We run gas chromatographs in our own laboratories and pay for their repairs ourselves. We need a two-position electric valve actuator, supplied with its 10-port chromatography valve, at 2,000 a year.

1. In each position the ten ports are joined in neighbouring pairs; switching shifts the pairs by one port. Ports take 10-32 fittings for 1/16 inch tube, with 0.4 mm passages.
2. The valve holds gas at 28 bar.
3. The drive turns a valve load of 0.8 Nm at a mean 515 degrees a second. The valve stays where it is if power fails.
4. We expect a million switches from the drive.
5. The valve sits inside an oven at up to 150 °C, with the drive outside. Oven walls are up to 15 mm thick, with a 16.5 mm hole between two tapped 6-32 holes, 24.6 mm apart.
6. The unit stands on a base with the valve's axis 47.6 mm above it, held by two 8-32 screws 25.4 mm apart in line with that axis. The cable comes up through an opening in the base behind them.
7. Room: 195 mm long, 85 mm high from the base, 55 mm wide. Mass: 1 kg at most.
8. Supply is 24 V DC, 2.5 A while moving and 4 A at peak. Controls sit in a separate box, which can be set up for your motor; its cable ends in a 5-pin 180 degree DIN 41524 plug.
9. Technicians pull on the tubing: 50 N up or down at the valve's outer end must bend nothing.
10. They renew the valve's wearing part from the front with hand tools, without resetting anything, and must not be able to fit it the wrong way round.
11. This is a middle-priced product. The maker is a precision turning and milling shop that buys in castings and mouldings. It has no thread mill and cannot mould sealing parts.

**Design reasoning**

## What 36 degrees in 70 ms asks of the drive

Ten ports lie 360/10 = 36° apart, so one switch takes 36/515 = 70 ms. The load is 0.8 Nm. I want about half as much again for acceleration and a sticky valve, so I aim at 1.2 Nm or more.

The plug has five contacts. Four motor leads and a ground fill them, which leaves none for a sensor. A two-phase stepper suits this: the control box drives it into hard stops and knows where it is.

| Drive | Sized at the limits | Verdict |
|---|---|---|
| Direct, 42 mm stepper | 39 mm of motor holds 0.45 Nm, so 1.2 Nm needs 104 mm; with 88 mm of standoff and valve and 10 mm for the plug behind, that makes 202 mm | too long |
| Direct, 56 mm stepper | 56 mm in a 55 mm width | too wide |
| 42 mm stepper, one spur pair of 4.75 | 24 and 114 teeth of module 0.4 put the shafts 27.6 mm apart; the motor then reaches 48.6 mm from the valve's axis | with a cover and a foot under it, it hits the base, or leaves the room at the top or side |
| 42 mm stepper, planetary stage of 4.75 | coaxial; the gears take 5.7 mm of length | chosen |

The sun has 24 teeth, the three planets 33 and the fixed ring 90, so the ratio is 1 + 90/24 = 4.75. The motor runs at a mean 408 rpm, where I count on 0.3 Nm.

- Running: 0.3 × 4.75 × 0.9 = 1.28 Nm, 1.6 times the load.
- Stalled: 0.45 × 4.75 × 0.9 = 1.92 Nm.
- Each sun mesh at stall: 0.45 / (3 × 0.0048) = 31 N.
- Supply: 13 W of shaft power and 9 W of copper loss, against 60 W available.

The planets run greased on hardened 4 mm dowels. Two 6800 bearings carry the planet carrier, whose square drives the valve.

## Through the oven wall

A tube carries the valve. Along it lie a 13.9 mm clamp ring on the gearbox, a 7 mm collar that screws to the wall, the wall, and the valve's flange. With the collar pushed back against the ring, 17.2 mm remains for the wall. The tube goes through the hole from inside the oven, and the collar slides on from outside.

The tube is 304 stainless. Its 72 mm² section over 24.2 mm passes 16 × 72e-6 × 125 / 0.0242 = 6 W into the drive. Aluminium would pass about ten times that.

A shaft runs inside the tube and passes heat too: 90 mm² over 28.8 mm could carry another 6 W, less what its loose fits hold back. One bronze bush guides it at the valve's end, so it can tilt to meet the carrier's square.

## A cone that seals but does not lock

The rotor is a soft cone in a ground bore, with five grooves that join the ports in pairs. A spring presses it in with 70 N.

| Half angle | Result at 70 N |
|---|---|
| 5° | tan 5° = 0.09, below a friction of 0.15: the cone can lock when it warms |
| 10° | tan 10° = 0.18, so it frees itself; 70 / (68.8 mm² × sin 10°) = 5.9 MPa, twice the gas pressure |
| 20° | 2.8 MPa, no more than the gas |

I take 10°. At a friction of 0.15 the valve needs 0.15 × 403 N × 3.35 mm = 0.20 Nm. The same friction should hold the position without power, so there is no brake.

Since the shop cannot mould seals, the cone is turned from PTFE rod and finished on its steel core. The rotor can sink 0.8 mm as it wears, and the spring then still gives about 54 N, but the ports begin to close after 0.5 mm.

## Stopping at the valve

Stops in the gearbox would tie the valve's angle to the gearbox. I put them in the valve body, so the ports can be turned as wanted in the clamp ring.

A 2.5 mm pin through the driver swings in two opposite windows. Both ends stop together, at about 1.92 / 0.0142 = 135 N each, so a stall puts no side load on the driver. The price is that the standoff shaft takes the full stall torque at each switch. Its fork therefore has 1 mm root radii. I estimate up to 255 MPa there, still to be tested. Annealed 303 yields and tires at about 240 MPa, so before that test the shaft needs a stronger steel, such as aged 17-4PH.

## Ten ports and two screws

With mouths spaced evenly at 36°, a port's thread would cut 0.4 mm into the hole of a valve screw. I crowd the mouths into two fans at 32.25°, which leaves 0.7 mm of metal. The small bores still meet the cone 36° apart.

Without a thread mill, each port needs room under the bottoming tap. That room takes the wide part of the ferrule's cone. The seat keeps only the band from 2.2 down to 1.65 mm, where the ferrule's nose seals.

## Housing, foot and wiring

A cast front part carries bearings, gears, motor and tube, and is screwed to the bracket. A plastic cover encloses the drive and carries the socket. Its rim ends 0.5 mm behind the casting's face, so the bracket bears on metal.

The bracket is 3 mm steel. An upward pull of 50 N bends it most at the first foot hole: 50 × 103.7 / (43.1 × 3² / 6) = 80 MPa. DC01 yields at 140 MPa or more. At 2 mm the stress would be 180 MPa.

The socket faces down, behind the end of the foot. Five short leads run to a plug on the motor's rear. No lead crosses a moving joint.

## Materials and processes

| Pieces | Material | Process, and what it asks |
|---|---|---|
| Gearbox casting | aluminium A380 | die cast, then bored; draft and even walls |
| Cover, rear lid | ABS | injection moulded; the cover needs four slides |
| Carrier, ring gear | 42CrMo4 | turned; carrier milled and ground, ring broached right through |
| Sun, planets | 16MnCr5 | hobbed, case hardened |
| Motor plate, clamp ring, collar | aluminium 6061-T6 | turned, drilled; the clamps slit |
| Tube, flange | stainless 304 | turned, welded; bush seat reamed afterwards |
| Guide bush | phosphor bronze | turned |
| Standoff shaft, preload housing, plunger, adjusting screw | stainless 303; the shaft still to change to a stronger steel | turned |
| Driver, rotor core | stainless 420 | turned, slotted or milled; core hardened |
| Valve body | stainless 316 | turned, drilled by index, cone ground and lapped |
| Rotor seal | PTFE | turned, finished on the core |
| Bracket | steel DC01 | laser cut, bent, powder coated |
| Thrust washer | spring steel | laser cut |
| Preload spring | stainless 301 | coiled |
| Overlay, label | PET | die cut |

Motor, bearings, snap rings, dowels, spacers, socket, ball and screws are bought.

## Assembly and service

1. Bearings, snap ring, carrier and circlip go into the casting, then ring gear, planets, washer and motor plate.
2. The motor follows with its sun. Its shaft enters a guide hole in the carrier before the teeth meet. Four screws from the front clamp the stack.
3. The cover slides on with its socket. The motor's plug is connected through a hatch, which the lid closes.
4. Clamp ring and bracket go on. The finished standoff with its valve is pushed into the ring and clamped.

To renew the rotor, a technician unscrews the preload unit, whose spring setting stays as it is, and lifts the magnetic core out. Tab and slot lie 0.25 mm off centre, so a rotor turned by half a turn cannot seat.

## Check against the brief

| Need | Verdict |
|---|---|
| 1. Ports | met: ten 10-32 ports, 0.4 mm bores |
| 2. 28 bar | to be tested; 5.9 MPa on the cone |
| 3. 0.8 Nm at 515°/s | torque met by calculation at mean speed, 1.28 Nm; the 70 ms is to be tested, as ramps need a higher peak speed |
| 3. Holds without power | to be tested; only friction and the motor's detent hold it |
| 4. A million switches | missed by my estimate for the fork, 255 MPa against 240; to be tested in the stronger steel |
| 5. Wall | met: 17.2 mm for a 15 mm wall, 15.8 mm tube in a 16.5 mm hole |
| 5. 150 °C | to be tested: PTFE creeps when hot, and heat reaches the drive, whose temperature must first be worked out with the motor's own heat |
| 6. Base | met: axis at 47.6 mm, holes 25.4 mm apart |
| 7. Room | met: 174 × 73.7 × 49.5 mm, of 195 × 85 × 55 mm |
| 7. Mass | about 850 g, an estimate; to be weighed |
| 8. Supply and plug | plug met; supply met by calculation, 22 W of 60 W at mean speed |
| 9. 50 N | met by calculation, 80 MPa in the bracket |
| 10. Service | met; a new rotor is run in for ten switches before the preload unit is screwed home; its hold at 28 bar is to be tested |
| 11. Price | not costed; tooling, hobbing and broaching must be quoted at 2,000 a year before release |

Weak spots that remain:

- Every switch ends in a knock against the stops. Its load adds to the stall torque and stays open: it must be worked out from the speed at which the control box reaches them.
- The housing has no seal against dust or liquid.
- The ferrule seats are narrower than a thread mill would allow.
- The socket lies only 17.8 mm above the base, so a closed base would need an angled plug.

design.py (build123d, millimetres) builds the pieces and their assembly, and ends with product, the parts list, where each made piece names the folder of its shop programs. Its other words: bodies: what moves as one, the first standing still; joins: how the copies of a body hold; joints: a tree, each at 0 in the pose drawn; flexible: thin and springy; stops: copies that meet at the end of a range; couples: gears, screws, belts and cables; springs: their two ends; cables: drawn only; order: each copy with the way it comes from, and how far; show: about six seconds of the product at work; planet: wheels on a carrier; yearly: how many are made in a year; spec: the ratings, loads, sizes and flows of such a product; turn: leaves its place by turning; drives: what moves each axis; tools: tool points with their payload. Part 1 of 2:

FILE: design.py
"""Two-position micro-electric valve actuator with a standoff and a 10-port chromatography valve.

 Pieces on the drive line are built with Z toward the valve and X toward the underside.
Names that end in _X are stations along the drive line, from the housing's front face.
Turned outlines are lists of (diameter, z)."""
from math import acos, cos, degrees, pi, radians, sin, tan

from build123d import *


# Threads: major diameter, pitch, tap drill
M3 = (3, 0.5, 2.5)
UN_6_32 = (3.51, 0.794, 2.75)
UN_8_32 = (4.17, 0.794, 3.4)
UN_10_32 = (4.83, 0.794, 4.05)
UN_7_16_28 = (11.11, 0.907, 10.2)
UN_9_16_24 = (14.29, 1.058, 13.2)
HEAD_M3 = (5.5, 3, 2.5)  # ISO 4762 head: diameter, height, key
HEAD_6_32 = (5.6, 3.5, 2.8)  # ASME B18.3
HEAD_8_32 = (6.86, 4.17, 3.6)
BREAK, LEAD_IN = 0.3, 0.5  # edge break, lead-in chamfer

# Cover
COVER_L, COVER_W, COVER_H = 86.4, 49.5, 55.9
UNDERSIDE = 29.8  # below the axis
COVER_MID = UNDERSIDE - COVER_H / 2
AXIS_Z = COVER_W / 2
FRONT_L, BEVEL, BEVEL_RAMP = 12.7, 8.2, 1
CORNER_R, REAR_R = 1.2, 2
PARTING_X = REAR_R + 0.3 - COVER_L  # the mould's slides end ahead of the rear edge's round
RIM_GAP = 0.5  # the rim ends behind the casting's face, so that the bracket bears on metal over the stack's tolerance
SEAM_W, SEAM_DEPTH = 0.7, 0.15  # where the mould's four slides meet
MOUTH_WALL, REAR_WALL, CORE_DRAFT = 1.8, 2.2, 0.5
PAD_D, ROOT_R, CLEAR_M3, COVER_SINK_D = 8, 0.6, 3.4, 6.9
LID_W, LID_H, LID_UP, LID_R, LID_PLAY, LID_DRAFT = 39, 32, 3, 4, 0.15, 3  # over the hatch through which the motor is plugged in
SOCKET_X, SOCKET_HOLE_D = -74.6, 17.4
SOCKET_SCREWS, SOCKET_SCREW_HOLE_D = 22.2, 2.8  # DIN 41524 chassis socket
LABEL_L, LABEL_W, LABEL_T, LABEL_R, LABEL_X = 50.8, 25.4, 0.2, 2, -39.6

# Bracket
BRACKET_W, BRACKET_T, BEND_R, BRACKET_EDGE_R = 47.6, 3, 2, 0.5
FOOT_DROP, FOOT_L, FOOT_R = 47.6, 63, 3.5
FOOT_FIRST_HOLE, FOOT_HOLES, BRACKET_HOLE_D = 19.05, 25.4, 4.5
UPRIGHT_TOP, UPRIGHT_R, CUTOUT_D = 1, 1.5, 35.7
MOUNT_DROP, MOUNT_HOLES = 22.9, 25.4
MOUNT_POINTS = [(MOUNT_DROP, side * MOUNT_HOLES / 2) for side in (1, -1)]

# Planetary stage, 1 + 90 / 24 = 4.75, greased for life
MODULE, PRESSURE_ANGLE, BACKLASH = 0.4, 20, 0.05
SUN_TEETH, PLANET_TEETH, RING_TEETH, PLANETS = 24, 33, 90, 3
RATIO = 1 + RING_TEETH / SUN_TEETH
ORBIT_R = MODULE * (SUN_TEETH + PLANET_TEETH) / 2
TOOTH_LEAD_IN = 0.5  # the ends of the teeth are chamfered down to their roots
SUN_X, SUN_L = -24.6, 5.3
PLANET_X, PLANET_L, PLANET_HUB_D, PLANET_HUB_L = -24.1, 5, 7, 0.2
PLANET_PIN_D, PLANET_PIN_L = 4, 8
PLANET_BORE = PLANET_PIN_D + 0.05  # hardened and ground; 0.04 to 0.05 of play on the m6 pin
RING_X, RING_L, SPIGOT_L, SPIGOT_D = -24.2, 5.7, 1.2, 39
RING_BORE = MODULE * (RING_TEETH - 2)
WASHER_T, WASHER_D, WASHER_BORE = 0.5, 38.4, 13
PRESS, SLIP = 0.02, 0.05  # on the diameter: undersize of a pin's reamed hole, clearance of a turned spigot

# NEMA 17 motor and its plate
MOTOR_X, MOTOR_L, MOTOR_W, MOTOR_CORNER = -27, 39, 42, 4
HOLDING_NM, RUNNING_NM, EFFICIENCY = 0.45, 0.3, 0.9  # running: at 410 rpm, where 2.8 A peak takes 19 of the 24 V
MOTOR_HOLES, MOTOR_THREAD_L, PILOT_D, PILOT_L = 31, 5, 22, 2
MOTOR_SHAFT_D, MOTOR_SHAFT_L, MOTOR_FLAT = 5, 20, 2
FRONT_BELL_L, STATOR_L, ARMATURE_D, TIE_SCREW_L = 8.5, 21, 22, 30
STACK_CORNER_D = 52  # ring gear and motor plate: 42 square with turned corners
MOTOR_PLATE_L = RING_X + SPIGOT_L - MOTOR_X
MOTOR_SCREW_L, MOTOR_SCREW_GRIP, MOTOR_CBORE_D = 25, 4, 6
MOTOR_SCREW_X = MOTOR_X - MOTOR_SCREW_GRIP + MOTOR_SCREW_L
REAR_HOLES, SPACER_L, SPACER_STUD_L, SPACER_THREAD_L = 28, 16, 5, 7
MOTOR_REAR_X = MOTOR_X - MOTOR_L
PAD_X = MOTOR_REAR_X - SPACER_L
HEADER_UP, HEADER_PITCH, PLUG_TOP = 14, 2.5, 9.8
MOTOR_POINTS = [(a * MOTOR_HOLES / 2, b * MOTOR_HOLES / 2) for a, b in ((1, 1), (-1, 1), (-1, -1), (1, -1))]
SPACER_POINTS = [(0, side * REAR_HOLES / 2) for side in (1, -1)]

# Gearbox casting with two 6800 bearings
PLATE_W, PLATE_H, PLATE_T, PLATE_R = 45.6, 52, 4, 1.5
CASTING_L = -(RING_X + RING_L - SPIGOT_L)
BARREL_D, BARREL_FOOT, CAVITY_D, POCKET_D, HUB_D, HUB_L = 42.6, 0.4, 37.4, 35.8, 25.4, 15.5
BOSS_D, MOUNT_BOSS_D, MOUNT_BOSS_L, RIB_W, WEB_W = 7.4, 7.6, 8.5, 3, 6.4
OUTER_DRAFT, INNER_DRAFT, CAST_FILLET = 1.5, 2.5, 0.8
RECESS_DEPTH, LIP_D, LIP_L = 1.3, 17.2, 2.5
BEARING_BORE, BEARING_D, BEARING_L = 10, 19, 5
BEARINGS_X = -(LIP_L + 2 * BEARING_L)  # side by side, ring against ring
CLIP_T, GROOVE_W, SHAFT_GROOVE_D = 1, 1.1, 9.6  # DIN 471 10 x 1 and its groove
SNAP_T, SNAP_B, SNAP_GROOVE_W, SNAP_GROOVE_D = 1.2, 1.75, 1.3, 19.6  # SB 19 and its groove
RING_TAP_DEPTH, RING_DRILL_DEPTH = 7.4, 8.8
OVERLAY_GAP = 0.3  # a black film closes the two counterbores that the bracket leaves open

# Carrier
CARRIER_X, CARRIER_D, CARRIER_T, SHOULDER_D = -19, 30, 3, 12.4
SQUARE, SQUARE_L, SQUARE_CORNER_D = 6, 7, 8
SHAFT_POCKET_D = 5.4  # guides the motor's shaft before the sun meets the planets
SHAFT_POCKET_L = MOTOR_X + MOTOR_SHAFT_L + 0.7 - CARRIER_X

# Clamp ring and mounting collar
CLAMP_D, CLAMP_BORE, SLIT_W, CLAMP_SEAT = 34.9, 15.9, 0.8, 3.5
CLAMP_SCREW_OFF, COLLAR_SCREW_OFF = 12.1, 12.7  # the ring's screw lies 0.6 further in, so that its counterbore leaves no feather edge
CLAMP_L, CLAMP_SCREW_Z, CLAMP_CBORE_D, CLAMP_CLEAR_D = 13.9, 7.5, 7.1, 4.4
CLAMP_PILOT_L, CLAMP_LIP_D, TUBE_X = 1.2, 12.4, 1  # the lip stops the tube
RING_SCREW_R, RING_SCREW_ANGLES, RING_CBORE_DEPTH = 12.7, (120, 240), 4
RING_SCREW_POINTS = [(RING_SCREW_R * cos(radians(a)), RING_SCREW_R * sin(radians(a))) for a in RING_SCREW_ANGLES]
CBORE_6_32, CLEAR_6_32 = 5.9, 3.7
COLLAR_X, COLLAR_L, COLLAR_TURN, COLLAR_RELIEF = 23.5, 7, -7, 9.5
COLLAR_HOLES, COLLAR_CBORE_D, COLLAR_CBORE_DEPTH = 24.6, 6.8, 3.6

# Standoff
TUBE_D, TUBE_BORE, TUBE_L = CLAMP_BORE - 0.07, 12.6, 43.3
BUSH_D, BUSH_PRESS, BUSH_BORE, BUSH_L, BUSH_SEAT_L = 13.2, 0.04, 11, 8, 8.5  # at the valve's end, so that the shaft can tilt to meet the square
BUSH_X = TUBE_X + TUBE_L - BUSH_SEAT_L
SHAFT_X, SHAFT_L, SHAFT_D, FORK_HEAD_D, JOURNAL_D, JOURNAL_L = 1.3, 50.6, 10.7, 12, 10.92, 9
FORK_HEAD_X = BUSH_X + BUSH_L + 0.2
SOCKET_AF, SOCKET_L, SOCKET_PILOT_D, SOCKET_PILOT_L = 6.05, 7, 6.2, 9.5
STEM_HOLE_D, STEM_HOLE_L, FORK_W, FORK_L = 8, 7, 2.56, 3.6
FORK_R = 1  # round roots, since the fork takes the stall at the end of every move
FLANGE_X, FLANGE_L, VALVE_D = 42.7, 9.6, 31.75
FLANGE_HUB_D, FLANGE_HUB_L, BEAD_D, BEAD_L = 20.3, 3.8, 17.4, 0.8
FLANGE_LIP_D, FLANGE_SEAT_D, FLANGE_SEAT_L = 13.8, 19.05, 7
GAP_DEPTH, GAP_ANGLE = 4.7, 120
SCREW_CIRCLE_R, SPARE_HOLE_D = 12.6, 2.8
VALVE_SCREW_POINTS = [(0, SCREW_CIRCLE_R), (0, -SCREW_CIRCLE_R)]

VALVE_X, VALVE_TURN = FLANGE_X + FLANGE_L, -6
BODY_L, BODY_BOSS_D, FRONT_BOSS_L, REAR_BOSS_L = 13.2, 19, 6.3, 6.8
PORTS, PORT_Z, PORT_FAN = 10, 6.6, 32.25  # the mouths crowd together in two fans, clear of the two screws
STROKE = 360 / PORTS
PORT_SINK_D, PORT_THREAD_L = 5.4, 4.9  # 10-32 zero dead volume fitting for 1/16 inch tube: full thread, of which the nut takes 4.2 behind a ferrule 3.7 long
TAP_LEAD = 1.2  # 1.5 pitches: the bottoming tap's lead, and as much again under its tip
PORT_TAP_DEPTH, PORT_DRILL_DEPTH = PORT_THREAD_L + TAP_LEAD, PORT_THREAD_L + 2 * TAP_LEAD
FERRULE_ANGLE, FERRULE_NOSE_D, TUBE_PILOT = 40, 1.75, 2.03  # the fitting's seat, and the 0.080 inch of tube ahead of the ferrule's nose
SEAT_D = 2.2  # the ferrule seals at its nose; the room under the tap takes the cone's idle upper part, out to 3.2
TUBE_POCKET_D, PORT_BORE = 1.65, 0.4
CONE_D, CONE_ANGLE, CONE_FROM, CONE_TO = 6.7, 10, 3.8, 10.2  # diameter at the ports
REAR_BORE, DRIVER_BORE, RELIEF_D, RELIEF_L = 12.5, STEM_HOLE_D, 14.6, 2
PIN_X, PIN_D, PIN_L, PIN_REACH = 49.8, 2.5, 16, 8.4  # both ends meet a stop, so that a stall puts no side load on the driver
PIN_HOLE_D, PIN_SINK_D = PIN_D - PRESS, 3.2  # reamed; the m6 pin is 0.012 to 0.028 tight in it
WINDOW_W, WINDOW_SWEEP, WINDOW_FLOOR = 2.8, 3, 3.8
KEYWAY_REACH = 8.2  # the pinned driver enters by a slot at mid-stroke, whose shut end passes only the pin's short end
DRIVE_TURN = VALVE_TURN + STROKE / 2  # position A
DRIVER_X, DRIVER_D = 45.5, DRIVER_BORE - 0.2

# Rotor, about the plane of the ports
ROTOR_X = VALVE_X + PORT_Z
TAB_END, TAB_D, TAB_T, TAB_L, TAB_ROOT_R = -5.8, 4.8, 2.4, 3.5, 0.5
NECK_Z, NECK_D, NECK_R = -3, 4.6, 3  # a shallow cove; the rated 0.8 Nm gives 240 MPa here, and the hardened core endures 440
TAB_OFF = -0.25
FOLLOW_UP = 0.8  # the spring can push the rotor so much deeper before it meets the driver
DRIVER_L = ROTOR_X + TAB_END + TAB_L - FOLLOW_UP - DRIVER_X
SLOT_W, SLOT_L, SLOT_R = TAB_T + 0.1, TAB_L + 0.4, 1  # the slot lies across the pin, so that the driver floats both ways
CORE_D, ROTOR_D, ROTOR_END, BALL_SEAT_D, BALL_SEAT_ANGLE = 4.9, 7, 7.4, 2.6, 120
SEAL_L, SEAL_BORE, FLOW_GROOVE_D, FLOW_GROOVE_DEPTH = 4, CORE_D - 0.05, 1.5, 0.25  # pressed onto the core's knurl, up to its head
GROOVE_Z = 0.15  # ahead of the ports when new: they stay fully open until the rotor has sunk 0.5
GROOVE_PATH_R = CONE_D / 2 + GROOVE_Z * tan(radians(CONE_ANGLE)) + (FLOW_GROOVE_D / 2 - FLOW_GROOVE_DEPTH) / cos(radians(CONE_ANGLE))

# Preload unit
PRELOAD_X, PRELOAD_D, PRELOAD_L, PRELOAD_EDGE = VALVE_X + BODY_L + FRONT_BOSS_L, 17.5, 15.8, 0.8
KNURL_TEETH, KNURL_PITCH, KNURL_DEPTH = 44, 1.2, 0.25  # rolled diamond knurl
NOSE_L, NOSE_D, NOSE_PLAIN_L, NOSE_BORE, NOSE_WALL, UNDERCUT_L = 8.8, 12.7, 1.5, 7.5, 2.7, 1.8  # five turns engage, at 6 MPa of shear
ADJUST_THREAD_L, ADJUST_L, ADJUST_KEY, ADJUST_KEY_L, ADJUST_PILOT_L = 8.5, 6.5, 4, 3, 4
BALL_D, PLUNGER_X, PLUNGER_D, PLUNGER_T, PLUNGER_STEM_D, PLUNGER_L = 4, 66.8, 10, 1.8, 6.4, 5.2
BALL_X = ROTOR_X + ROTOR_END + (BALL_D / 2) / sin(radians(BALL_SEAT_ANGLE / 2)) - (BALL_SEAT_D / 2) / tan(radians(BALL_SEAT_ANGLE / 2))
SPRING_D, SPRING_WIRE, SPRING_COILS, SPRING_FREE, SPRING_L = 9.8, 1.5, 4, 15.9, 12.3  # 20 N/mm; the screw sets 70 N, which is 5.9 MPa on the cone
SPRING_X = PLUNGER_X + PLUNGER_T


def half_section(outside, inside=()):
    """The section of a turned piece; both outlines run toward +Z."""
    inside = list(inside) or [(0, outside[0][1]), (0, outside[-1][1])]
    with BuildSketch(Plane.XZ) as section:
        with BuildLine():
            Polyline([(d / 2, z) for d, z in [*outside, *inside[::-1]]], close=True)
        make_face()
    return section.sketch


def barrel(d, z0, z1, edge=BREAK):
    """The outline of a cylinder with both edges chamfered; a negative edge makes it a bore."""
    return [(d - 2 * edge, z0), (d, z0 + abs(edge)), (d, z1 - abs(edge)), (d - 2 * edge, z1)]


def point_length(d, angle=118):
    return d / 2 / tan(radians(angle / 2))


def stepped_hole(*steps):
    """What a hole takes away below z = 0: (diameter, depth) from the mouth down."""
    outline = [(d, -depth) for d, depth in steps[::-1]]
    with BuildPart() as hole:
        revolve(half_section(outline, [(0, outline[0][1]), (0, 0)] if outline[0][0] else [(0, 0)]), Axis.Z)
    return hole.part


def drilled_hole(d, depth, lead_in):
    return stepped_hole((d + 2 * lead_in, 0), (d, lead_in), (d, depth), (0, depth + point_length(d, 140)))


def tapped_hole(thread, tap_depth, drill_depth):
    d, _, core = thread
    return stepped_hole((d + 0.4, 0), (d, 0.2), (d, tap_depth), (core, tap_depth), (core, drill_depth), (0, drill_depth + point_length(core, 140)))


def flank(teeth, r_in, r_out, thinning):
    """(radius, half angle in degrees) along an involute tooth, from the root to the tip."""
    pitch_r, alpha = MODULE * teeth / 2, radians(PRESSURE_ANGLE)
    base_r = pitch_r * cos(alpha)
    start = max(r_in, base_r)
    half = (pi * MODULE / 2 - thinning) / (2 * pitch_r) + tan(alpha) - alpha
    radii = [start + (r_out - start) * k / 4 for k in range(5)]
    return [(r, degrees(half - tan(acos(base_r / r)) + acos(base_r / r))) for r in radii]


def polar(r, angle):
    return r * cos(radians(angle)), r * sin(radians(angle))


def toothed(teeth, r_in, r_out, thinning):
    """A gear's outline, with a tooth on +X."""
    side, pitch, edges = flank(teeth, r_in, r_out, thinning), 360 / teeth, []
    for mid in (k * pitch for k in range(teeth)):
        up, down = ([polar(r, mid + way * a) for r, a in side] for way in (-1, 1))
        feet = [polar(r_in, mid + a) for a in (-side[0][1], side[0][1], pitch / 2, pitch - side[0][1])]
        edges += [Edge.make_spline([Vector(p) for p in up]), Edge.make_three_point_arc(up[-1], polar(r_out, mid), down[-1])]
        edges += [Edge.make_spline([Vector(p) for p in down[::-1]]), Edge.make_three_point_arc(*feet[1:])]
        if side[0][0] > r_in:
            edges += [Edge.make_line(feet[0], up[0]), Edge.make_line(down[0], feet[1])]
    return Face(Wire(edges))


def root_and_tip(teeth):
    return MODULE * (teeth - 2.5), MODULE * (teeth + 2)


def spur(teeth):
    return toothed(teeth, *(d / 2 for d in root_and_tip(teeth)), BACKLASH)


def tooth_chamfer(root_d, tip_d, z, way):
    """The section that a chamfer takes off the teeth's ends at z; way points along the teeth."""
    with BuildSketch(Plane.XZ) as section:
        near, far = root_d / 2 - (tip_d - root_d) / 2, tip_d / 2 + (tip_d - root_d) / 2
        with BuildLine():
            Polyline((near, z - way * TOOTH_LEAD_IN), (far, z - way * TOOTH_LEAD_IN), (far, z + way * 2 * TOOTH_LEAD_IN), close=True)
        make_face()
    return section.sketch


def cover_section(wall, bevel):
    """The cover's outline, so far inside its skin."""
    with BuildSketch() as section:
        with Locations((COVER_MID, 0)):
            Rectangle(COVER_H - 2 * wall, COVER_W - 2 * wall)
        if bevel:
            chamfer(section.vertices(), bevel - wall * 2 * tan(radians(22.5)))
        if wall:
            fillet(section.vertices(), CORNER_R)
    return section.sketch


def bevel_planes():
    """A plane on the middle line of each bevel: x outward, y along the drive line."""
    corners = [(a, b) for a in (1, -1) for b in (1, -1)]
    return [Plane((COVER_MID + a * (COVER_H - BEVEL) / 2, b * (COVER_W - BEVEL) / 2, 0), x_dir=(a, b, 0), z_dir=(b, -a, 0)) for a, b in corners]


def cover_skin():
    with BuildPart() as skin:
        extrude(Pos(0, 0, -RIM_GAP) * cover_section(0, 0), RIM_GAP - COVER_L)
        with BuildSketch(*bevel_planes()):
            Polygon((0, -FRONT_L - BEVEL_RAMP), (0, -COVER_L), (BEVEL, -COVER_L), (BEVEL, -FRONT_L + BEVEL_RAMP / 2), align=None)
        extrude(amount=BEVEL, both=True, mode=Mode.SUBTRACT)
        fillet([e for e in skin.edges().filter_by(Axis.Z) if e.center().Z > -FRONT_L], CORNER_R)
        fillet(skin.faces().sort_by(Axis.Z)[0].edges(), REAR_R)
        with BuildSketch(*[Plane(p.origin - Vector(0, 0, FRONT_L + BEVEL_RAMP), x_dir=p.x_dir, z_dir=(0, 0, -1)) for p in bevel_planes()]):
            Polygon((-SEAM_DEPTH, 0), (SEAM_DEPTH, -SEAM_W), (SEAM_DEPTH, SEAM_W), align=None)
        extrude(amount=-PARTING_X - FRONT_L - BEVEL_RAMP, mode=Mode.SUBTRACT)
    return skin.part


def cover_room():
    """The inside of the cover, with two ears that stand on the motor's spacers."""
    with BuildPart() as room:
        extrude(cover_section(MOUTH_WALL, BEVEL), COVER_L - REAR_WALL, dir=(0, 0, -1), taper=CORE_DRAFT)
        fillet(room.faces().sort_by(Axis.Z)[0].edges(), ROOT_R)
        extrude(cover_section(MOUTH_WALL, 0), FRONT_L - MOUTH_WALL, dir=(0, 0, -1), taper=CORE_DRAFT)
        with BuildSketch(Plane.XY.offset(REAR_WALL - COVER_L)):
            with Locations(*[(x, y * (1 + PAD_D / abs(y))) for x, y in SPACER_POINTS]):
                SlotCenterToCenter(2 * PAD_D, PAD_D, rotation=90)
        extrude(amount=PAD_X + COVER_L - REAR_WALL, taper=LID_DRAFT, mode=Mode.SUBTRACT)
    return room.part


def lid_plate(play):
    with BuildPart() as plate:
        with BuildSketch():
            with Locations((-LID_UP, 0)):
                RectangleRounded(LID_H + 2 * play, LID_W + 2 * play, LID_R + play)
        extrude(amount=REAR_WALL, taper=LID_DRAFT)
    return plate.part


def cover_hatch():
    """The opening for the lid, and the screw holes in the ears behind it."""
    with BuildPart() as hatch:
        with Locations((0, 0, -COVER_L)):
            add(lid_plate(LID_PLAY))
        with Locations(*[(x, y, PAD_X) for x, y in SPACER_POINTS]):
            add(stepped_hole((CLEAR_M3, 0), (CLEAR_M3, PAD_X + COVER_L)))
    return hatch.part


def cover_socket_holes():
    face = Plane((UNDERSIDE, 0, SOCKET_X), x_dir=(0, 1, 0), z_dir=(1, 0, 0))
    places = [(0, SOCKET_HOLE_D), (SOCKET_SCREWS / 2, SOCKET_SCREW_HOLE_D), (-SOCKET_SCREWS / 2, SOCKET_SCREW_HOLE_D)]
    return [face * Pos(y, 0) * stepped_hole((d + 0.15, 0), (d, 3)) for y, d in places]


def make_cover():
    with BuildPart() as cover:
        add(cover_skin())
        add(cover_room(), mode=Mode.SUBTRACT)
        add(cover_hatch(), mode=Mode.SUBTRACT)
        add(cover_socket_holes(), mode=Mode.SUBTRACT)
    return cover.part


def make_rear_lid():
    sunk = 0.1 + (COVER_SINK_D - CLEAR_M3) / 2
    with BuildPart() as lid:
        add(lid_plate(0))
        with Locations(*[Plane((x, y, 0), z_dir=(0, 0, -1)) for x, y in SPACER_POINTS]):  # for ISO 10642 M3
            add(stepped_hole((COVER_SINK_D, 0), (COVER_SINK_D, 0.1), (CLEAR_M3, sunk), (CLEAR_M3, REAR_WALL)), mode=Mode.SUBTRACT)
    return lid.part


OVERLAY_TOP, OVERLAY_END = COVER_MID - PLATE_H / 2 + OVERLAY_GAP, UPRIGHT_TOP - OVERLAY_GAP
OVERLAY_W, OVERLAY_CUTOUT_D = PLATE_W - 2 * OVERLAY_GAP, CLAMP_D + 2 * OVERLAY_GAP


def make_face_overlay():
    with BuildPart() as overlay:
        with BuildSketch() as outline:
            with Locations((OVERLAY_TOP, 0)):
                Rectangle(OVERLAY_END - OVERLAY_TOP, OVERLAY_W, align=(Align.MIN, Align.CENTER))
            fillet(outline.vertices().group_by(Axis.X)[0], PLATE_R)
            SlotCenterPoint((OVERLAY_END, 0), (0, 0), OVERLAY_CUTOUT_D, mode=Mode.SUBTRACT)
        extrude(amount=LABEL_T)
    return overlay.part


def make_label():
    with BuildPart() as label:
        with BuildSketch():
            RectangleRounded(LABEL_L, LABEL_W, LABEL_R)
        extrude(amount=LABEL_T)
    return label.part


def make_bracket():
    with BuildPart() as bracket:
        with BuildSketch(Plane.XZ) as side:
            inner, end = FOOT_DROP - BRACKET_T, BRACKET_T - FOOT_L
            Polygon((UPRIGHT_TOP, 0), (inner, 0), (inner, end), (FOOT_DROP, end), (FOOT_DROP, BRACKET_T), (UPRIGHT_TOP, BRACKET_T), align=None)
            fillet(side.vertices().sort_by_distance((inner, 0))[0], BEND_R)  # the brake's least radius
            fillet(side.vertices().sort_by_distance((FOOT_DROP, BRACKET_T))[0], BEND_R + BRACKET_T)
        extrude(amount=BRACKET_W / 2, both=True)
        Hole(CUTOUT_D / 2)
        fillet(bracket.edges().filter_by(Axis.X).group_by(Axis.Z)[0], FOOT_R)
        fillet(bracket.edges().filter_by(Axis.Z).group_by(Axis.X)[0], UPRIGHT_R)
        faces = bracket.faces().filter_by(GeomType.PLANE).sort_by(SortBy.AREA)[-4:] + bracket.faces().filter_by(GeomType.CYLINDER).filter_by(lambda f: f.bounding_box().min.X > FOOT_DROP / 2 and f.bounding_box().size.Y > BRACKET_W / 2)
        edges = faces.edges()
        fillet([e for e in edges if sum(e.is_same(other) for other in edges) == 1], BRACKET_EDGE_R)  # tumbled, and rounded by the powder
        with Locations(*MOUNT_POINTS):
            Hole(BRACKET_HOLE_D / 2)
        with Locations(*[Plane((FOOT_DROP, 0, BRACKET_T - FOOT_FIRST_HOLE - k * FOOT_HOLES), z_dir=(1, 0, 0)) for k in (0, 1)]):
            Hole(BRACKET_HOLE_D / 2, 2 * BRACKET_T)
    return bracket.part


def barrel_outline(z, foot):
    """The barrel with its four screw bosses; its foot is a little wider, and has pads for the mounting screws."""
    with BuildSketch(Plane.XY.offset(z)) as outline:
        Circle(BARREL_D / 2 + foot)
        with Locations(*MOTOR_POINTS):
            Circle(BOSS_D / 2 + foot)
        if foot:
            with Locations(*[(x - MOUNT_BOSS_D / 2, y) for x, y in MOUNT_POINTS]):
                SlotCenterToCenter(MOUNT_BOSS_D, MOUNT_BOSS_D)
        fillet([v for v in outline.vertices() if abs(v.Y) > 1 and v.X < MOUNT_DROP - 1], 2 * CAST_FILLET - foot)
    return outline.sketch


def drafted(outline, depth, angle):
    """A cast feature that runs rearward from its outline, and narrows by the angle."""
    with BuildPart() as feature:
        extrude(outline, depth, dir=(0, 0, -1))
        draft(feature.faces().filter_by(Plane.XY, reverse=True), Plane(outline.center(), z_dir=(0, 0, -1)), angle)
    return feature.part


def casting_body(stock=0):
    """Front plate, barrel, bearing hub, bosses and webs, with so much stock on both end faces."""
    end = CASTING_L + stock
    with BuildPart() as pockets:
        with BuildSketch(Plane.XY.offset(-PLATE_T), mode=Mode.PRIVATE) as ring:
            Circle(POCKET_D / 2)
            Circle(HUB_D / 2, mode=Mode.SUBTRACT)
            for angle, width in ((0, RIB_W), *[(a, WEB_W) for a in RING_SCREW_ANGLES]):
                Rectangle(POCKET_D, width, rotation=angle, align=(Align.MIN, Align.CENTER), mode=Mode.SUBTRACT)
            fillet(ring.vertices(), 2 * CAST_FILLET)
        add([drafted(pocket, HUB_L - PLATE_T + 1, -INNER_DRAFT) for pocket in ring.sketch.faces()])
        fillet(pockets.edges().group_by(Axis.Z)[-1], CAST_FILLET)
    with BuildPart() as body:
        with BuildSketch(Plane.XY.offset(stock)):
            with Locations((COVER_MID, 0)):
                grown = stock * tan(radians(2 * OUTER_DRAFT))
                RectangleRounded(PLATE_H + 2 * grown, PLATE_W + 2 * grown, PLATE_R + grown)
        extrude(amount=PLATE_T + stock, dir=(0, 0, -1), taper=2 * OUTER_DRAFT)
        add(drafted(barrel_outline(-PLATE_T, BARREL_FOOT), MOUNT_BOSS_L - PLATE_T, 2 * OUTER_DRAFT))
        fillet(body.faces().filter_by(Plane.XY).sort_by(Axis.Z)[1].inner_wires()[0].edges(), CAST_FILLET)
        add(drafted(barrel_outline(-MOUNT_BOSS_L, 0), end - MOUNT_BOSS_L, OUTER_DRAFT))
        revolve(half_section([(CAVITY_D + 2 * (end - HUB_L) * tan(radians(2 * INNER_DRAFT)), -end), (CAVITY_D, -HUB_L)]), Axis.Z, mode=Mode.SUBTRACT)
        add(pockets.part, mode=Mode.SUBTRACT)
    return body.part


CASTING_BORE = [(BEARING_D + 2 * BREAK, -HUB_L), (BEARING_D, -HUB_L + BREAK), (BEARING_D, BEARINGS_X - SNAP_GROOVE_W), (SNAP_GROOVE_D, BEARINGS_X - SNAP_GROOVE_W),
                (SNAP_GROOVE_D, BEARINGS_X), (BEARING_D, BEARINGS_X), (BEARING_D, -LIP_L), (LIP_D, -LIP_L), (LIP_D, -BREAK), (LIP_D + 2 * BREAK, 0)]


def make_gearbox_casting():
    with BuildPart() as casting:
        add(casting_body())
        revolve(half_section(CASTING_BORE), Axis.Z, mode=Mode.SUBTRACT)
        with Locations(Plane((0, 0, -CASTING_L), z_dir=(0, 0, -1))):
            add(stepped_hole((SPIGOT_D + 2 * BREAK, 0), (SPIGOT_D, BREAK), (SPIGOT_D, RECESS_DEPTH)), mode=Mode.SUBTRACT)
        with Locations(*MOTOR_POINTS):
            CounterBoreHole(CLEAR_M3 / 2, MOTOR_CBORE_D / 2, -MOTOR_SCREW_X)
        with Locations(*RING_SCREW_POINTS):
            add(tapped_hole(UN_6_32, RING_TAP_DEPTH, RING_DRILL_DEPTH), mode=Mode.SUBTRACT)
        with Locations(*MOUNT_POINTS):  # 8-32 panel mounting holes
            add(stepped_hole((UN_8_32[0] + 0.4, 0), (UN_8_32[0], 0.2), (UN_8_32[0], MOUNT_BOSS_L)), mode=Mode.SUBTRACT)
    return casting.part


JOURNAL_FROM, JOURNAL_TO, SQUARE_FROM = BEARINGS_X - CARRIER_X, -LIP_L - CARRIER_X, -CARRIER_X
CARRIER_L, CARRIER_JOURNAL_D = SQUARE_FROM + SQUARE_L, BEARING_BORE + 0.005  # k5, ground
CARRIER_OUTSIDE = [*barrel(CARRIER_D, 0, CARRIER_T), (SHOULDER_D, CARRIER_T), (SHOULDER_D, JOURNAL_FROM), (CARRIER_JOURNAL_D, JOURNAL_FROM),
                   (CARRIER_JOURNAL_D, SQUARE_FROM - BREAK), (CARRIER_JOURNAL_D - 2 * BREAK, SQUARE_FROM), (SQUARE_CORNER_D, SQUARE_FROM),
                   (SQUARE_CORNER_D, CARRIER_L - 1), (SQUARE_CORNER_D - 2, CARRIER_L)]


def make_carrier():
    with BuildPart() as carrier:
        revolve(half_section(CARRIER_OUTSIDE), Axis.Z)
        revolve(half_section(barrel(SHOULDER_D, JOURNAL_TO, JOURNAL_TO + GROOVE_W, 0)[::3], [(SHAFT_GROOVE_D, JOURNAL_TO), (SHAFT_GROOVE_D, JOURNAL_TO + GROOVE_W)]), Axis.Z, mode=Mode.SUBTRACT)
        with BuildSketch(Plane.XY.offset(SQUARE_FROM)):
            Circle(SHOULDER_D / 2)
            Rectangle(SQUARE, SQUARE, mode=Mode.SUBTRACT)
        extrude(amount=SQUARE_L, mode=Mode.SUBTRACT)
        with Locations(Plane((0, 0, 0), x_dir=(1, 0, 0), z_dir=(0, 0, -1))):
            add(drilled_hole(SHAFT_POCKET_D, SHAFT_POCKET_L, LEAD_IN), mode=Mode.SUBTRACT)
            with PolarLocations(ORBIT_R, PLANETS):  # the pins are pressed down flush, onto a flat anvil
                CounterSinkHole((PLANET_PIN_D - PRESS) / 2, (PLANET_PIN_D - PRESS) / 2 + 0.2, counter_sink_angle=90)
    return carrier.part


SUN_BORE, SUN_FLAT = MOTOR_SHAFT_D + 0.05, MOTOR_FLAT + 0.025
SUN_SINK_D = SUN_BORE + 2 * BREAK


def make_sun_gear():
    with BuildPart() as sun:
        extrude(spur(SUN_TEETH), SUN_L, dir=(0, 0, 1))
        revolve(tooth_chamfer(*root_and_tip(SUN_TEETH), SUN_L, -1), Axis.Z, mode=Mode.SUBTRACT)
        with BuildSketch():  # on the flat of the motor's shaft
            Circle(SUN_BORE / 2)
            split(bisect_by=Plane.YZ.offset(SUN_FLAT), keep=Keep.BOTTOM)
        extrude(amount=SUN_L, mode=Mode.SUBTRACT)
        revolve(half_section([(SUN_SINK_D, 0), (SUN_SINK_D - 2, 1)]), Axis.Z, mode=Mode.SUBTRACT)
    return sun.part


def make_planet():
    with BuildPart() as planet:
        extrude(Pos(0, 0, PLANET_HUB_L) * spur(PLANET_TEETH), PLANET_L - 2 * PLANET_HUB_L, dir=(0, 0, 1))
        for z, way in ((PLANET_HUB_L, 1), (PLANET_L - PLANET_HUB_L, -1)):
            revolve(tooth_chamfer(*root_and_tip(PLANET_TEETH), z, way), Axis.Z, mode=Mode.SUBTRACT)
        Cylinder(PLANET_HUB_D / 2, PLANET_L, align=(Align.CENTER, Align.CENTER, Align.MIN))  # the hubs keep the teeth off carrier and washer
        revolve(half_section(barrel(PLANET_BORE, 0, PLANET_L, -BREAK)), Axis.Z, mode=Mode.SUBTRACT)
    return planet.part


def square_with_screw_holes(length):
    with BuildPart() as square:
        with BuildSketch():
            Rectangle(MOTOR_W, MOTOR_W)
            with Locations(*MOTOR_POINTS):
                Circle(CLEAR_M3 / 2, mode=Mode.SUBTRACT)
        extrude(amount=length)
    return square.part


RING_SPIGOT_D = SPIGOT_D - SLIP
RING_OUTSIDE = [(RING_SPIGOT_D - 2 * BREAK, 0), (RING_SPIGOT_D, BREAK), (RING_SPIGOT_D, SPIGOT_L), (STACK_CORNER_D, SPIGOT_L), (STACK_CORNER_D, RING_L - SPIGOT_L),
                (RING_SPIGOT_D, RING_L - SPIGOT_L), (RING_SPIGOT_D, RING_L - BREAK), (RING_SPIGOT_D - 2 * BREAK, RING_L)]
RING_ROOT_D = MODULE * (RING_TEETH + 2.5)
RING_GAPS = (RING_TEETH, RING_BORE / 2, RING_ROOT_D / 2, -BACKLASH)


def make_ring_gear():
    with BuildPart() as ring:
        add(square_with_screw_holes(RING_L))
        revolve(half_section(RING_OUTSIDE), Axis.Z, mode=Mode.INTERSECT)
        extrude(toothed(*RING_GAPS), RING_L, dir=(0, 0, 1), mode=Mode.SUBTRACT)
        revolve(tooth_chamfer(RING_ROOT_D, RING_BORE, 0, 1), Axis.Z, mode=Mode.SUBTRACT)
    return ring.part


def make_thrust_washer():
    with BuildPart() as washer:
        with BuildSketch():
            Circle(WASHER_D / 2)
            Circle(WASHER_BORE / 2, mode=Mode.SUBTRACT)
        extrude(amount=WASHER_T)
    return washer.part


WASHER_X = RING_X - WASHER_T - 0.1
MOTOR_PLATE_FLOOR, PILOT_BORE = WASHER_X - MOTOR_X, PILOT_D + 0.03
MOTOR_PLATE_OUTSIDE = barrel(STACK_CORNER_D, 0, MOTOR_PLATE_L)
MOTOR_PLATE_INSIDE = [*barrel(PILOT_BORE, 0, MOTOR_PLATE_FLOOR, -BREAK), (SPIGOT_D, MOTOR_PLATE_FLOOR), (SPIGOT_D, MOTOR_PLATE_L - BREAK), (SPIGOT_D + 2 * BREAK, MOTOR_PLATE_L)]


def make_motor_plate():
    with BuildPart() as plate:
        add(square_with_screw_holes(MOTOR_PLATE_L))
        revolve(half_section(MOTOR_PLATE_OUTSIDE, MOTOR_PLATE_INSIDE), Axis.Z, mode=Mode.INTERSECT)
    return plate.part


def clamp_cuts(off, z, thread, clear_d, cbore_d):
    """The slit of a clamp and the hole for its tangential screw, whose head lies on the -Y side."""
    with BuildPart() as cuts:
        with Locations((CLAMP_D / 2, 0, z)):
            Box(CLAMP_D, SLIT_W, CLAMP_D)
        with Locations(Plane((off, -CLAMP_D / 2, z), z_dir=(0, -1, 0))):
            seat = CLAMP_D / 2 - CLAMP_SEAT
            add(stepped_hole((cbore_d, 0), (cbore_d, seat), (clear_d, seat), (clear_d, CLAMP_D / 2), (thread[0], CLAMP_D / 2), (thread[0], CLAMP_D)))
    return cuts.part


CLAMP_PILOT_D = LIP_D - 0.05
CLAMP_OUTSIDE = [(CLAMP_PILOT_D - 2 * BREAK, -CLAMP_PILOT_L), (CLAMP_PILOT_D, BREAK - CLAMP_PILOT_L), (CLAMP_PILOT_D, 0), *barrel(CLAMP_D, 0, CLAMP_L, LEAD_IN)]
CLAMP_INSIDE = [(CLAMP_LIP_D, -CLAMP_PILOT_L), (CLAMP_LIP_D, TUBE_X), (CLAMP_BORE, TUBE_X), *barrel(CLAMP_BORE, TUBE_X, CLAMP_L, -LEAD_IN)[2:]]


def make_clamp_ring():
    with BuildPart() as ring:
        revolve(half_section(CLAMP_OUTSIDE, CLAMP_INSIDE), Axis.Z)
        add(clamp_cuts(CLAMP_SCREW_OFF, CLAMP_SCREW_Z, UN_8_32, CLAMP_CLEAR_D, CLAMP_CBORE_D), mode=Mode.SUBTRACT)
        with Locations(*[(x, y, CLAMP_L) for x, y in RING_SCREW_POINTS]):  # near the ring's back, so that both jaws can close
            CounterBoreHole(CLEAR_6_32 / 2, CBORE_6_32 / 2, RING_CBORE_DEPTH)
    return ring.part


COLLAR_OUTSIDE, COLLAR_INSIDE = barrel(CLAMP_D, 0, COLLAR_L, 0.4), barrel(CLAMP_BORE, 0, COLLAR_L, -BREAK)
COLLAR_POINTS = [(0, COLLAR_HOLES / 2), (0, -COLLAR_HOLES / 2)]


def make_mounting_collar():
    with BuildPart() as collar:
        revolve(half_section(COLLAR_OUTSIDE, COLLAR_INSIDE), Axis.Z)
        add(clamp_cuts(COLLAR_SCREW_OFF, COLLAR_L / 2, UN_6_32, CLEAR_6_32, CBORE_6_32), mode=Mode.SUBTRACT)
        with Locations(Plane((COLLAR_SCREW_OFF, CLAMP_D / 2, COLLAR_L / 2), z_dir=(0, 1, 0))):  # relief where the screw's thread runs out
            Hole(CBORE_6_32 / 2, CLAMP_D / 2 - COLLAR_RELIEF)
        with Locations(*[Plane((x, y, 0), z_dir=(0, 0, -1)) for x, y in COLLAR_POINTS]):  # for 6-32 screws into an oven wall
            CounterBoreHole(CLEAR_6_32 / 2, COLLAR_CBORE_D / 2, COLLAR_CBORE_DEPTH)
    return collar.part


TUBE_OUTSIDE = barrel(TUBE_D, 0, TUBE_L)
TUBE_INSIDE = [(TUBE_BORE, 0), (TUBE_BORE, TUBE_L - BUSH_SEAT_L), (BUSH_D, TUBE_L - BUSH_SEAT_L), *barrel(BUSH_D, 0, TUBE_L, -BREAK)[2:]]


def make_standoff_tube():
    with BuildPart() as tube:
        revolve(half_section(TUBE_OUTSIDE, TUBE_INSIDE), Axis.Z)
    return tube.part


BUSH_OUTSIDE, BUSH_INSIDE = barrel(BUSH_D + BUSH_PRESS, 0, BUSH_L, 0.2), barrel(BUSH_BORE, 0, BUSH_L, -0.25)


def make_guide_bush():
    with BuildPart() as bush:
        revolve(half_section(BUSH_OUTSIDE, BUSH_INSIDE), Axis.Z)
    return bush.part


FLANGE_END, TUBE_STOP, FLANGE_FLOOR = -FLANGE_HUB_L - BEAD_L, TUBE_X + TUBE_L - FLANGE_X, FLANGE_L - FLANGE_SEAT_L
FLANGE_OUTSIDE = [(BEAD_D - 2 * BREAK, FLANGE_END), (BEAD_D, FLANGE_END + BREAK), (BEAD_D, -FLANGE_HUB_L),  # the lip that is fused to the tube
                  *barrel(FLANGE_HUB_D, -FLANGE_HUB_L, 0, 0.7)[:2], (FLANGE_HUB_D, 0), *barrel(VALVE_D, 0, FLANGE_L, 0.2)]
FLANGE_INSIDE = [(CLAMP_BORE, FLANGE_END), (CLAMP_BORE, TUBE_STOP), (FLANGE_LIP_D, TUBE_STOP), (FLANGE_LIP_D, FLANGE_FLOOR), (FLANGE_SEAT_D, FLANGE_FLOOR),
                 *barrel(FLANGE_SEAT_D, FLANGE_FLOOR, FLANGE_L, -BREAK)[2:]]
SPARE_POINTS = [polar(SCREW_CIRCLE_R, 45 + 90 * k) for k in range(4)]


def make_standoff_flange():
    with BuildPart() as flange:
        revolve(half_section(FLANGE_OUTSIDE, FLANGE_INSIDE), Axis.Z)
        with BuildSketch(Plane.XY.offset(FLANGE_L)):  # two gaps leave two lands, and show the stop window
            with PolarLocations(0, 2):
                Polygon((0, 0), polar(2 * VALVE_D, -GAP_ANGLE / 2), polar(2 * VALVE_D, GAP_ANGLE / 2), align=None)
        extrude(amount=-GAP_DEPTH, mode=Mode.SUBTRACT)
        with Locations(*VALVE_SCREW_POINTS):
            Hole(UN_6_32[0] / 2)
        with Locations(*SPARE_POINTS):
            Hole(SPARE_HOLE_D / 2)
    return flange.part


def slot_section(plane, middle, top, width, depth, root_r=0):
    """A slot across a shaft's end, with a lead-in on both lips."""
    flank = [(width / 2, top - depth), (width / 2, top - BREAK), (width / 2 + BREAK, top)]
    with BuildSketch(plane) as section:
        Polygon(*[(middle + x, z) for x, z in flank], *[(middle - x, z) for x, z in flank[::-1]], align=None)
        if root_r:
            fillet(section.vertices().group_by(Axis.Y)[0], root_r)
    return section.sketch


JOURNAL_END = FORK_HEAD_X - SHAFT_X
SHAFT_OUTSIDE = [*barrel(SHAFT_D, 0, SHAFT_L, LEAD_IN)[:2], (SHAFT_D, JOURNAL_END - JOURNAL_L - LEAD_IN), (JOURNAL_D, JOURNAL_END - JOURNAL_L), (JOURNAL_D, JOURNAL_END),
                 (FORK_HEAD_D, JOURNAL_END), *barrel(FORK_HEAD_D, 0, SHAFT_L, LEAD_IN)[2:]]


def make_standoff_shaft():
    with BuildPart() as shaft:
        revolve(half_section(SHAFT_OUTSIDE), Axis.Z)
        with Locations(Plane((0, 0, 0), z_dir=(0, 0, -1))):
            add(drilled_hole(SOCKET_PILOT_D, SOCKET_PILOT_L, 1), mode=Mode.SUBTRACT)
        with BuildSketch():
            Rectangle(SOCKET_AF, SOCKET_AF)
        extrude(amount=SOCKET_L, mode=Mode.SUBTRACT)
        with Locations((0, 0, SHAFT_L)):
            add(drilled_hole(STEM_HOLE_D, STEM_HOLE_L, LEAD_IN), mode=Mode.SUBTRACT)
        extrude(slot_section(Plane.YZ, 0, SHAFT_L, FORK_W, FORK_L, FORK_R), FORK_HEAD_D, both=True, mode=Mode.SUBTRACT)
    return shaft.part


DRIVER_OUTSIDE = barrel(DRIVER_D, 0, DRIVER_L)


def make_driver():
    with BuildPart() as driver:
        revolve(half_section(DRIVER_OUTSIDE), Axis.Z)
        extrude(slot_section(Plane.XZ, TAB_OFF, DRIVER_L, SLOT_W, SLOT_L, SLOT_R), DRIVER_D, both=True, mode=Mode.SUBTRACT)
        with Locations(Plane((DRIVER_D / 2, 0, PIN_X - DRIVER_X), z_dir=(1, 0, 0))):
            CounterSinkHole(PIN_HOLE_D / 2, PIN_SINK_D / 2, counter_sink_angle=90)
    return driver.part


def cone_d(z):
    """The sealing cone's diameter, so far ahead of the ports."""
    return CONE_D + 2 * z * tan(radians(CONE_ANGLE))


def port_axes():
    """Each port's direction, and its offset to the left of the centre: the bores meet the cone one stroke apart."""
    fan = range(-(PORTS // 4), PORTS // 4 + 1)
    return [(side + k * PORT_FAN, CONE_D / 2 * sin(radians(k * (STROKE - PORT_FAN)))) for side in (0, 180) for k in fan]


def radial_plane(angle, out, left, z):
    """A plane that faces outward at that angle; its x points to the left, its y along the drive line."""
    return Plane(Vector(out, left, z).rotate(Axis.Z, angle), x_dir=(*polar(1, angle + 90), 0), z_dir=(*polar(1, angle), 0))


BODY_END = BODY_L + FRONT_BOSS_L

BODY_OUTSIDE = [*barrel(BODY_BOSS_D, -REAR_BOSS_L, 0, LEAD_IN)[:2], (BODY_BOSS_D, 0), *barrel(VALVE_D, 0, BODY_L)[:2], *barrel(VALVE_D, 0, BODY_L, LEAD_IN)[2:],
                (BODY_BOSS_D, BODY_L), *barrel(BODY_BOSS_D, BODY_L, BODY_END, LEAD_IN)[2:]]
BODY_REAR_BORE = [*barrel(REAR_BORE, -REAR_BOSS_L, 0, -LEAD_IN)[:2], (REAR_BORE, 0), *barrel(DRIVER_BORE, 0, CONE_FROM, -BREAK)[:2], (DRIVER_BORE, CONE_FROM)]
BODY_CONE = [(cone_d(z - PORT_Z), z) for z in (CONE_FROM, CONE_TO)]
BODY_FRONT_BORE = [(RELIEF_D, CONE_TO), (RELIEF_D, CONE_TO + RELIEF_L), (UN_9_16_24[0], CONE_TO + RELIEF_L), *barrel(UN_9_16_24[0], CONE_TO, BODY_END, -BREAK)[2:]]
SEAT_L = point_length(SEAT_D - TUBE_POCKET_D, FERRULE_ANGLE)
TUBE_POCKET_DEPTH = PORT_DRILL_DEPTH + point_length(SEAT_D - FERRULE_NOSE_D, FERRULE_ANGLE) + TUBE_PILOT
PORT_BORE_DEPTH = VALVE_D / 2 - CONE_D / 2 + 0.6
WINDOW_END = (WINDOW_W - PIN_D) / 2  # the window's round end touches the pin at the stop


def make_valve_body():
    thread, _, core = UN_10_32
    port = stepped_hole((PORT_SINK_D, 0), (thread, (PORT_SINK_D - thread) / 2), (thread, PORT_TAP_DEPTH), (core, PORT_TAP_DEPTH), (core, PORT_DRILL_DEPTH),
                        (SEAT_D, PORT_DRILL_DEPTH), (TUBE_POCKET_D, PORT_DRILL_DEPTH + SEAT_L), (TUBE_POCKET_D, TUBE_POCKET_DEPTH),
                        (PORT_BORE, TUBE_POCKET_DEPTH), (PORT_BORE, PORT_BORE_DEPTH))
    with BuildPart() as body:
        revolve(half_section(BODY_OUTSIDE, BODY_REAR_BORE + BODY_CONE + BODY_FRONT_BORE), Axis.Z)
        with Locations(*[radial_plane(angle, VALVE_D / 2, left, PORT_Z) for angle, left in port_axes()]):
            add(port, mode=Mode.SUBTRACT)
        with Locations(*VALVE_SCREW_POINTS):
            Hole(CLEAR_6_32 / 2)
        for way in (1, -1):  # the stop window and the one opposite, from each of their ends
            with BuildSketch(*[radial_plane(side + way * STROKE / 2, WINDOW_FLOOR, -way * (WINDOW_END + WINDOW_SWEEP) / 2, PIN_X - VALVE_X) for side in (0, 180)]):
                SlotCenterToCenter(WINDOW_SWEEP - WINDOW_END, WINDOW_W)
            extrude(amount=BODY_BOSS_D / 2, mode=Mode.SUBTRACT)
        with BuildSketch(Plane.XY.offset(-REAR_BOSS_L)):  # the pin's way in
            with Locations((BODY_BOSS_D - KEYWAY_REACH, 0)):
                SlotOverall(2 * BODY_BOSS_D, WINDOW_W)
        extrude(amount=PIN_X - VALVE_X + REAR_BOSS_L, mode=Mode.SUBTRACT)
    return body.part


TAB_ROOT = TAB_END + TAB_L
CORE_OUTSIDE = [*barrel(TAB_D, TAB_END, 0)[:2], (TAB_D, NECK_Z), (CORE_D, NECK_Z + LEAD_IN), (CORE_D, SEAL_L / 2), (ROTOR_D, SEAL_L / 2),
                *barrel(ROTOR_D, 0, ROTOR_END, LEAD_IN)[2:]]


def make_rotor_core():
    with BuildPart() as core:
        revolve(half_section(CORE_OUTSIDE), Axis.Z)
        with Locations((0, 0, NECK_Z)):  # the neck, which also leads the seal onto the knurl
            Torus(NECK_D / 2 + NECK_R, NECK_R, mode=Mode.SUBTRACT)
        for side in (1, -1):  # the tab's flanks, each with a lead-in and a round root
            with BuildSketch(Plane.XZ) as cut:
                face, away = TAB_OFF + side * TAB_T / 2, side * ROTOR_D
                corners = [(face - side * BREAK, TAB_END), (away, TAB_END), (away, TAB_ROOT), (face, TAB_ROOT), (face, TAB_END + BREAK)]
                Polygon(*corners[::side], align=None)
                fillet(cut.vertices().sort_by_distance((face, TAB_ROOT))[0], TAB_ROOT_R)
            extrude(amount=ROTOR_D, both=True, mode=Mode.SUBTRACT)
        with Locations((0, 0, ROTOR_END)):
            add(stepped_hole((BALL_SEAT_D, 0), (0, point_length(BALL_SEAT_D, BALL_SEAT_ANGLE))), mode=Mode.SUBTRACT)
    return core.part


SEAL_OUTSIDE = [(cone_d(z), z) for z in (-SEAL_L / 2, SEAL_L / 2)]
SEAL_INSIDE = [(SEAL_BORE, -SEAL_L / 2), *barrel(SEAL_BORE, 0, SEAL_L / 2, -BREAK)[2:]]


def make_rotor_seal():  # grooves and cone are finished on the core; the cone is then lapped, and run in with its own body
    with BuildPart() as groove:
        with BuildSketch(Plane.XZ.rotated((0, 0, -STROKE / 2))):
            with Locations((GROOVE_PATH_R, 0)):
                Circle(FLOW_GROOVE_D / 2)
        revolve(axis=Axis.Z, revolution_arc=STROKE)
        with PolarLocations(GROOVE_PATH_R, 2, -STROKE / 2, 2 * STROKE):
            Sphere(FLOW_GROOVE_D / 2 + 0.005)
    with BuildPart() as seal:
        revolve(half_section(SEAL_OUTSIDE, SEAL_INSIDE), Axis.Z)
        with Locations((0, 0, GROOVE_Z)), PolarLocations(0, PORTS // 2):  # each groove joins two neighbouring ports
            add(groove.part, mode=Mode.SUBTRACT)
    return seal.part


PRELOAD_THREAD_FROM = NOSE_PLAIN_L - NOSE_L
PRELOAD_NOSE = [*barrel(NOSE_D, -NOSE_L, 0)[:2], (NOSE_D, PRELOAD_THREAD_FROM), (UN_9_16_24[0], PRELOAD_THREAD_FROM + (UN_9_16_24[0] - NOSE_D) / 2), (UN_9_16_24[0], -UNDERCUT_L)]
PRELOAD_GRIP = [*barrel(PRELOAD_D, 0, PRELOAD_L)[:2], *barrel(PRELOAD_D, 0, PRELOAD_L, PRELOAD_EDGE)[2:]]
PRELOAD_INSIDE = [(NOSE_BORE, -NOSE_L), (NOSE_BORE, NOSE_WALL - NOSE_L), (UN_7_16_28[2], NOSE_WALL - NOSE_L), (UN_7_16_28[2], PRELOAD_L - ADJUST_THREAD_L),
                  (UN_7_16_28[0], PRELOAD_L - ADJUST_THREAD_L), *barrel(UN_7_16_28[0], 0, PRELOAD_L, -0.2)[2:]]


def knurled_grip():
    """A diamond knurl: peaks and valleys alternate, half a pitch apart each way."""
    rows, columns, facets = 2 * round(PRELOAD_L / KNURL_PITCH), 2 * KNURL_TEETH, []

    def point(column, row):
        r = PRELOAD_D / 2 - KNURL_DEPTH * ((column + row) % 2)
        return Vector(*polar(r, column * 360 / columns), row * PRELOAD_L / rows)

    for i in range(columns):
        for j in range(rows):
            a, b, c, d = point(i, j), point(i + 1, j), point(i + 1, j + 1), point(i, j + 1)
            facets += [(a, b, c), (a, c, d)] if (i + j) % 2 else [(a, b, d), (b, c, d)]
    ends = [[point(i, j) for i in range(columns)] for j in (0, rows)]
    return Solid(Shell([Face(Wire.make_polygon(corners)) for corners in facets + ends]))


def make_preload_housing():
    chamfers = [PRELOAD_GRIP[0], (PRELOAD_D + 1, BREAK + 0.5), (PRELOAD_D + 1, PRELOAD_L - PRELOAD_EDGE - 0.5), PRELOAD_GRIP[-1]]
    with BuildPart() as housing:
        add(knurled_grip())
        revolve(half_section(chamfers), Axis.Z, mode=Mode.INTERSECT)
        revolve(half_section([*PRELOAD_NOSE, (NOSE_D, -UNDERCUT_L), (NOSE_D, 0)]), Axis.Z)
        revolve(half_section(PRELOAD_INSIDE), Axis.Z, mode=Mode.SUBTRACT)
    return housing.part


BALL_POCKET_TIP = BALL_X - PLUNGER_X + BALL_D / 2 / sin(radians(118 / 2))
PLUNGER_OUTSIDE = [*barrel(PLUNGER_D, 0, PLUNGER_T, 0.2), (PLUNGER_STEM_D, PLUNGER_T), *barrel(PLUNGER_STEM_D, 0, PLUNGER_L, LEAD_IN)[2:]]
BALL_POCKET_D = BALL_D - 0.04  # the ball stays in the plunger when the preload comes out


def make_plunger():
    pocket = [(BALL_POCKET_D, 0), (BALL_POCKET_D, BALL_POCKET_TIP - point_length(BALL_POCKET_D)), (0, BALL_POCKET_TIP), (0, PLUNGER_L)]
    with BuildPart() as plunger:
        revolve(half_section(PLUNGER_OUTSIDE, pocket), Axis.Z)
    return plunger.part


def tube(d, bore, length):
    with BuildPart() as piece:
        with BuildSketch():
            Circle(d / 2)
            Circle(bore / 2, mode=Mode.SUBTRACT)
        extrude(amount=length)
    return piece.part


def make_preload_spring():
    return tube(SPRING_D, SPRING_D - 2 * SPRING_WIRE, SPRING_L)


ADJUST_OUTSIDE, ADJUST_PILOT_D = barrel(UN_7_16_28[0], 0, ADJUST_L, 0.6), ADJUST_KEY + 0.1


def make_adjusting_screw():
    with BuildPart() as screw:
        revolve(half_section(ADJUST_OUTSIDE), Axis.Z)
        with Locations((0, 0, ADJUST_L)):
            add(drilled_hole(ADJUST_PILOT_D, ADJUST_PILOT_L, 0.4), mode=Mode.SUBTRACT)
        with BuildSketch(Plane.XY.offset(ADJUST_L)):
            RegularPolygon((ADJUST_KEY + 0.05) / 2, 6, major_radius=False)
        extrude(amount=-ADJUST_KEY_L, mode=Mode.SUBTRACT)
    return screw.part


# Bought parts

def motor_slice(z0, z1, hole_d=CLEAR_M3):
    with BuildPart() as block:
        with BuildSketch(Plane.XY.offset(z0)) as outline:
            Rectangle(MOTOR_W, MOTOR_W)
            chamfer(outline.vertices(), MOTOR_CORNER)
            with Locations(*MOTOR_POINTS):
                Circle(hole_d / 2, mode=Mode.SUBTRACT)
        extrude(amount=z1 - z0)
    return block.part


STATOR_FROM, STATOR_TO = -FRONT_BELL_L - STATOR_L, -FRONT_BELL_L
YOKE_D, POLES, POLE_W, COIL_R, END_TURN = 35, 8, 4, (12.8, 16.4), 2.6
MOTOR_BEARING_ZS = (STATOR_TO + 2, STATOR_FROM - 7)
TIE_SEAT, REAR_THREAD_L = -MOTOR_THREAD_L - TIE_SCREW_L, SPACER_STUD_L + 1


def make_motor_front_bell():
    with BuildPart() as bell:
        add(motor_slice(STATOR_TO, 0, M3[0]))
        revolve(half_section([(PILOT_D, 0), *barrel(PILOT_D, 0, PILOT_L)[2:]]), Axis.Z)
        revolve(half_section([(YOKE_D, STATOR_TO), (YOKE_D, STATOR_TO + 3), (16, STATOR_TO + 3), (16, STATOR_TO + 7), (9, STATOR_TO + 7), (9, PILOT_L)]), Axis.Z, mode=Mode.SUBTRACT)
    return bell.part


def make_motor_stator():
    with BuildPart() as stator:
        add(motor_slice(STATOR_FROM, STATOR_TO))
        with BuildSketch(Plane.XY.offset(STATOR_FROM)):
            Circle(YOKE_D / 2)
            Circle(COIL_R[0] - 0.4, mode=Mode.SUBTRACT)
            with PolarLocations(YOKE_D / 2, POLES):
                Rectangle(YOKE_D / 2, POLE_W, mode=Mode.SUBTRACT)
            with PolarLocations(ARMATURE_D / 2, POLES, 180 / POLES):
                Rectangle(POLE_W, 1.6)
            Circle(ARMATURE_D / 2 + 0.15)
        extrude(amount=STATOR_L, mode=Mode.SUBTRACT)
    return stator.part


def make_motor_coil():
    with BuildPart() as coil:
        with BuildSketch(Plane((COIL_R[0], 0, (STATOR_FROM + STATOR_TO) / 2), x_dir=(0, 1, 0), z_dir=(1, 0, 0))):
            RectangleRounded(POLE_W + 2 * END_TURN, STATOR_L + 2 * END_TURN, END_TURN)
            Rectangle(POLE_W, STATOR_L, mode=Mode.SUBTRACT)
        extrude(amount=COIL_R[1] - COIL_R[0])
    return coil.part
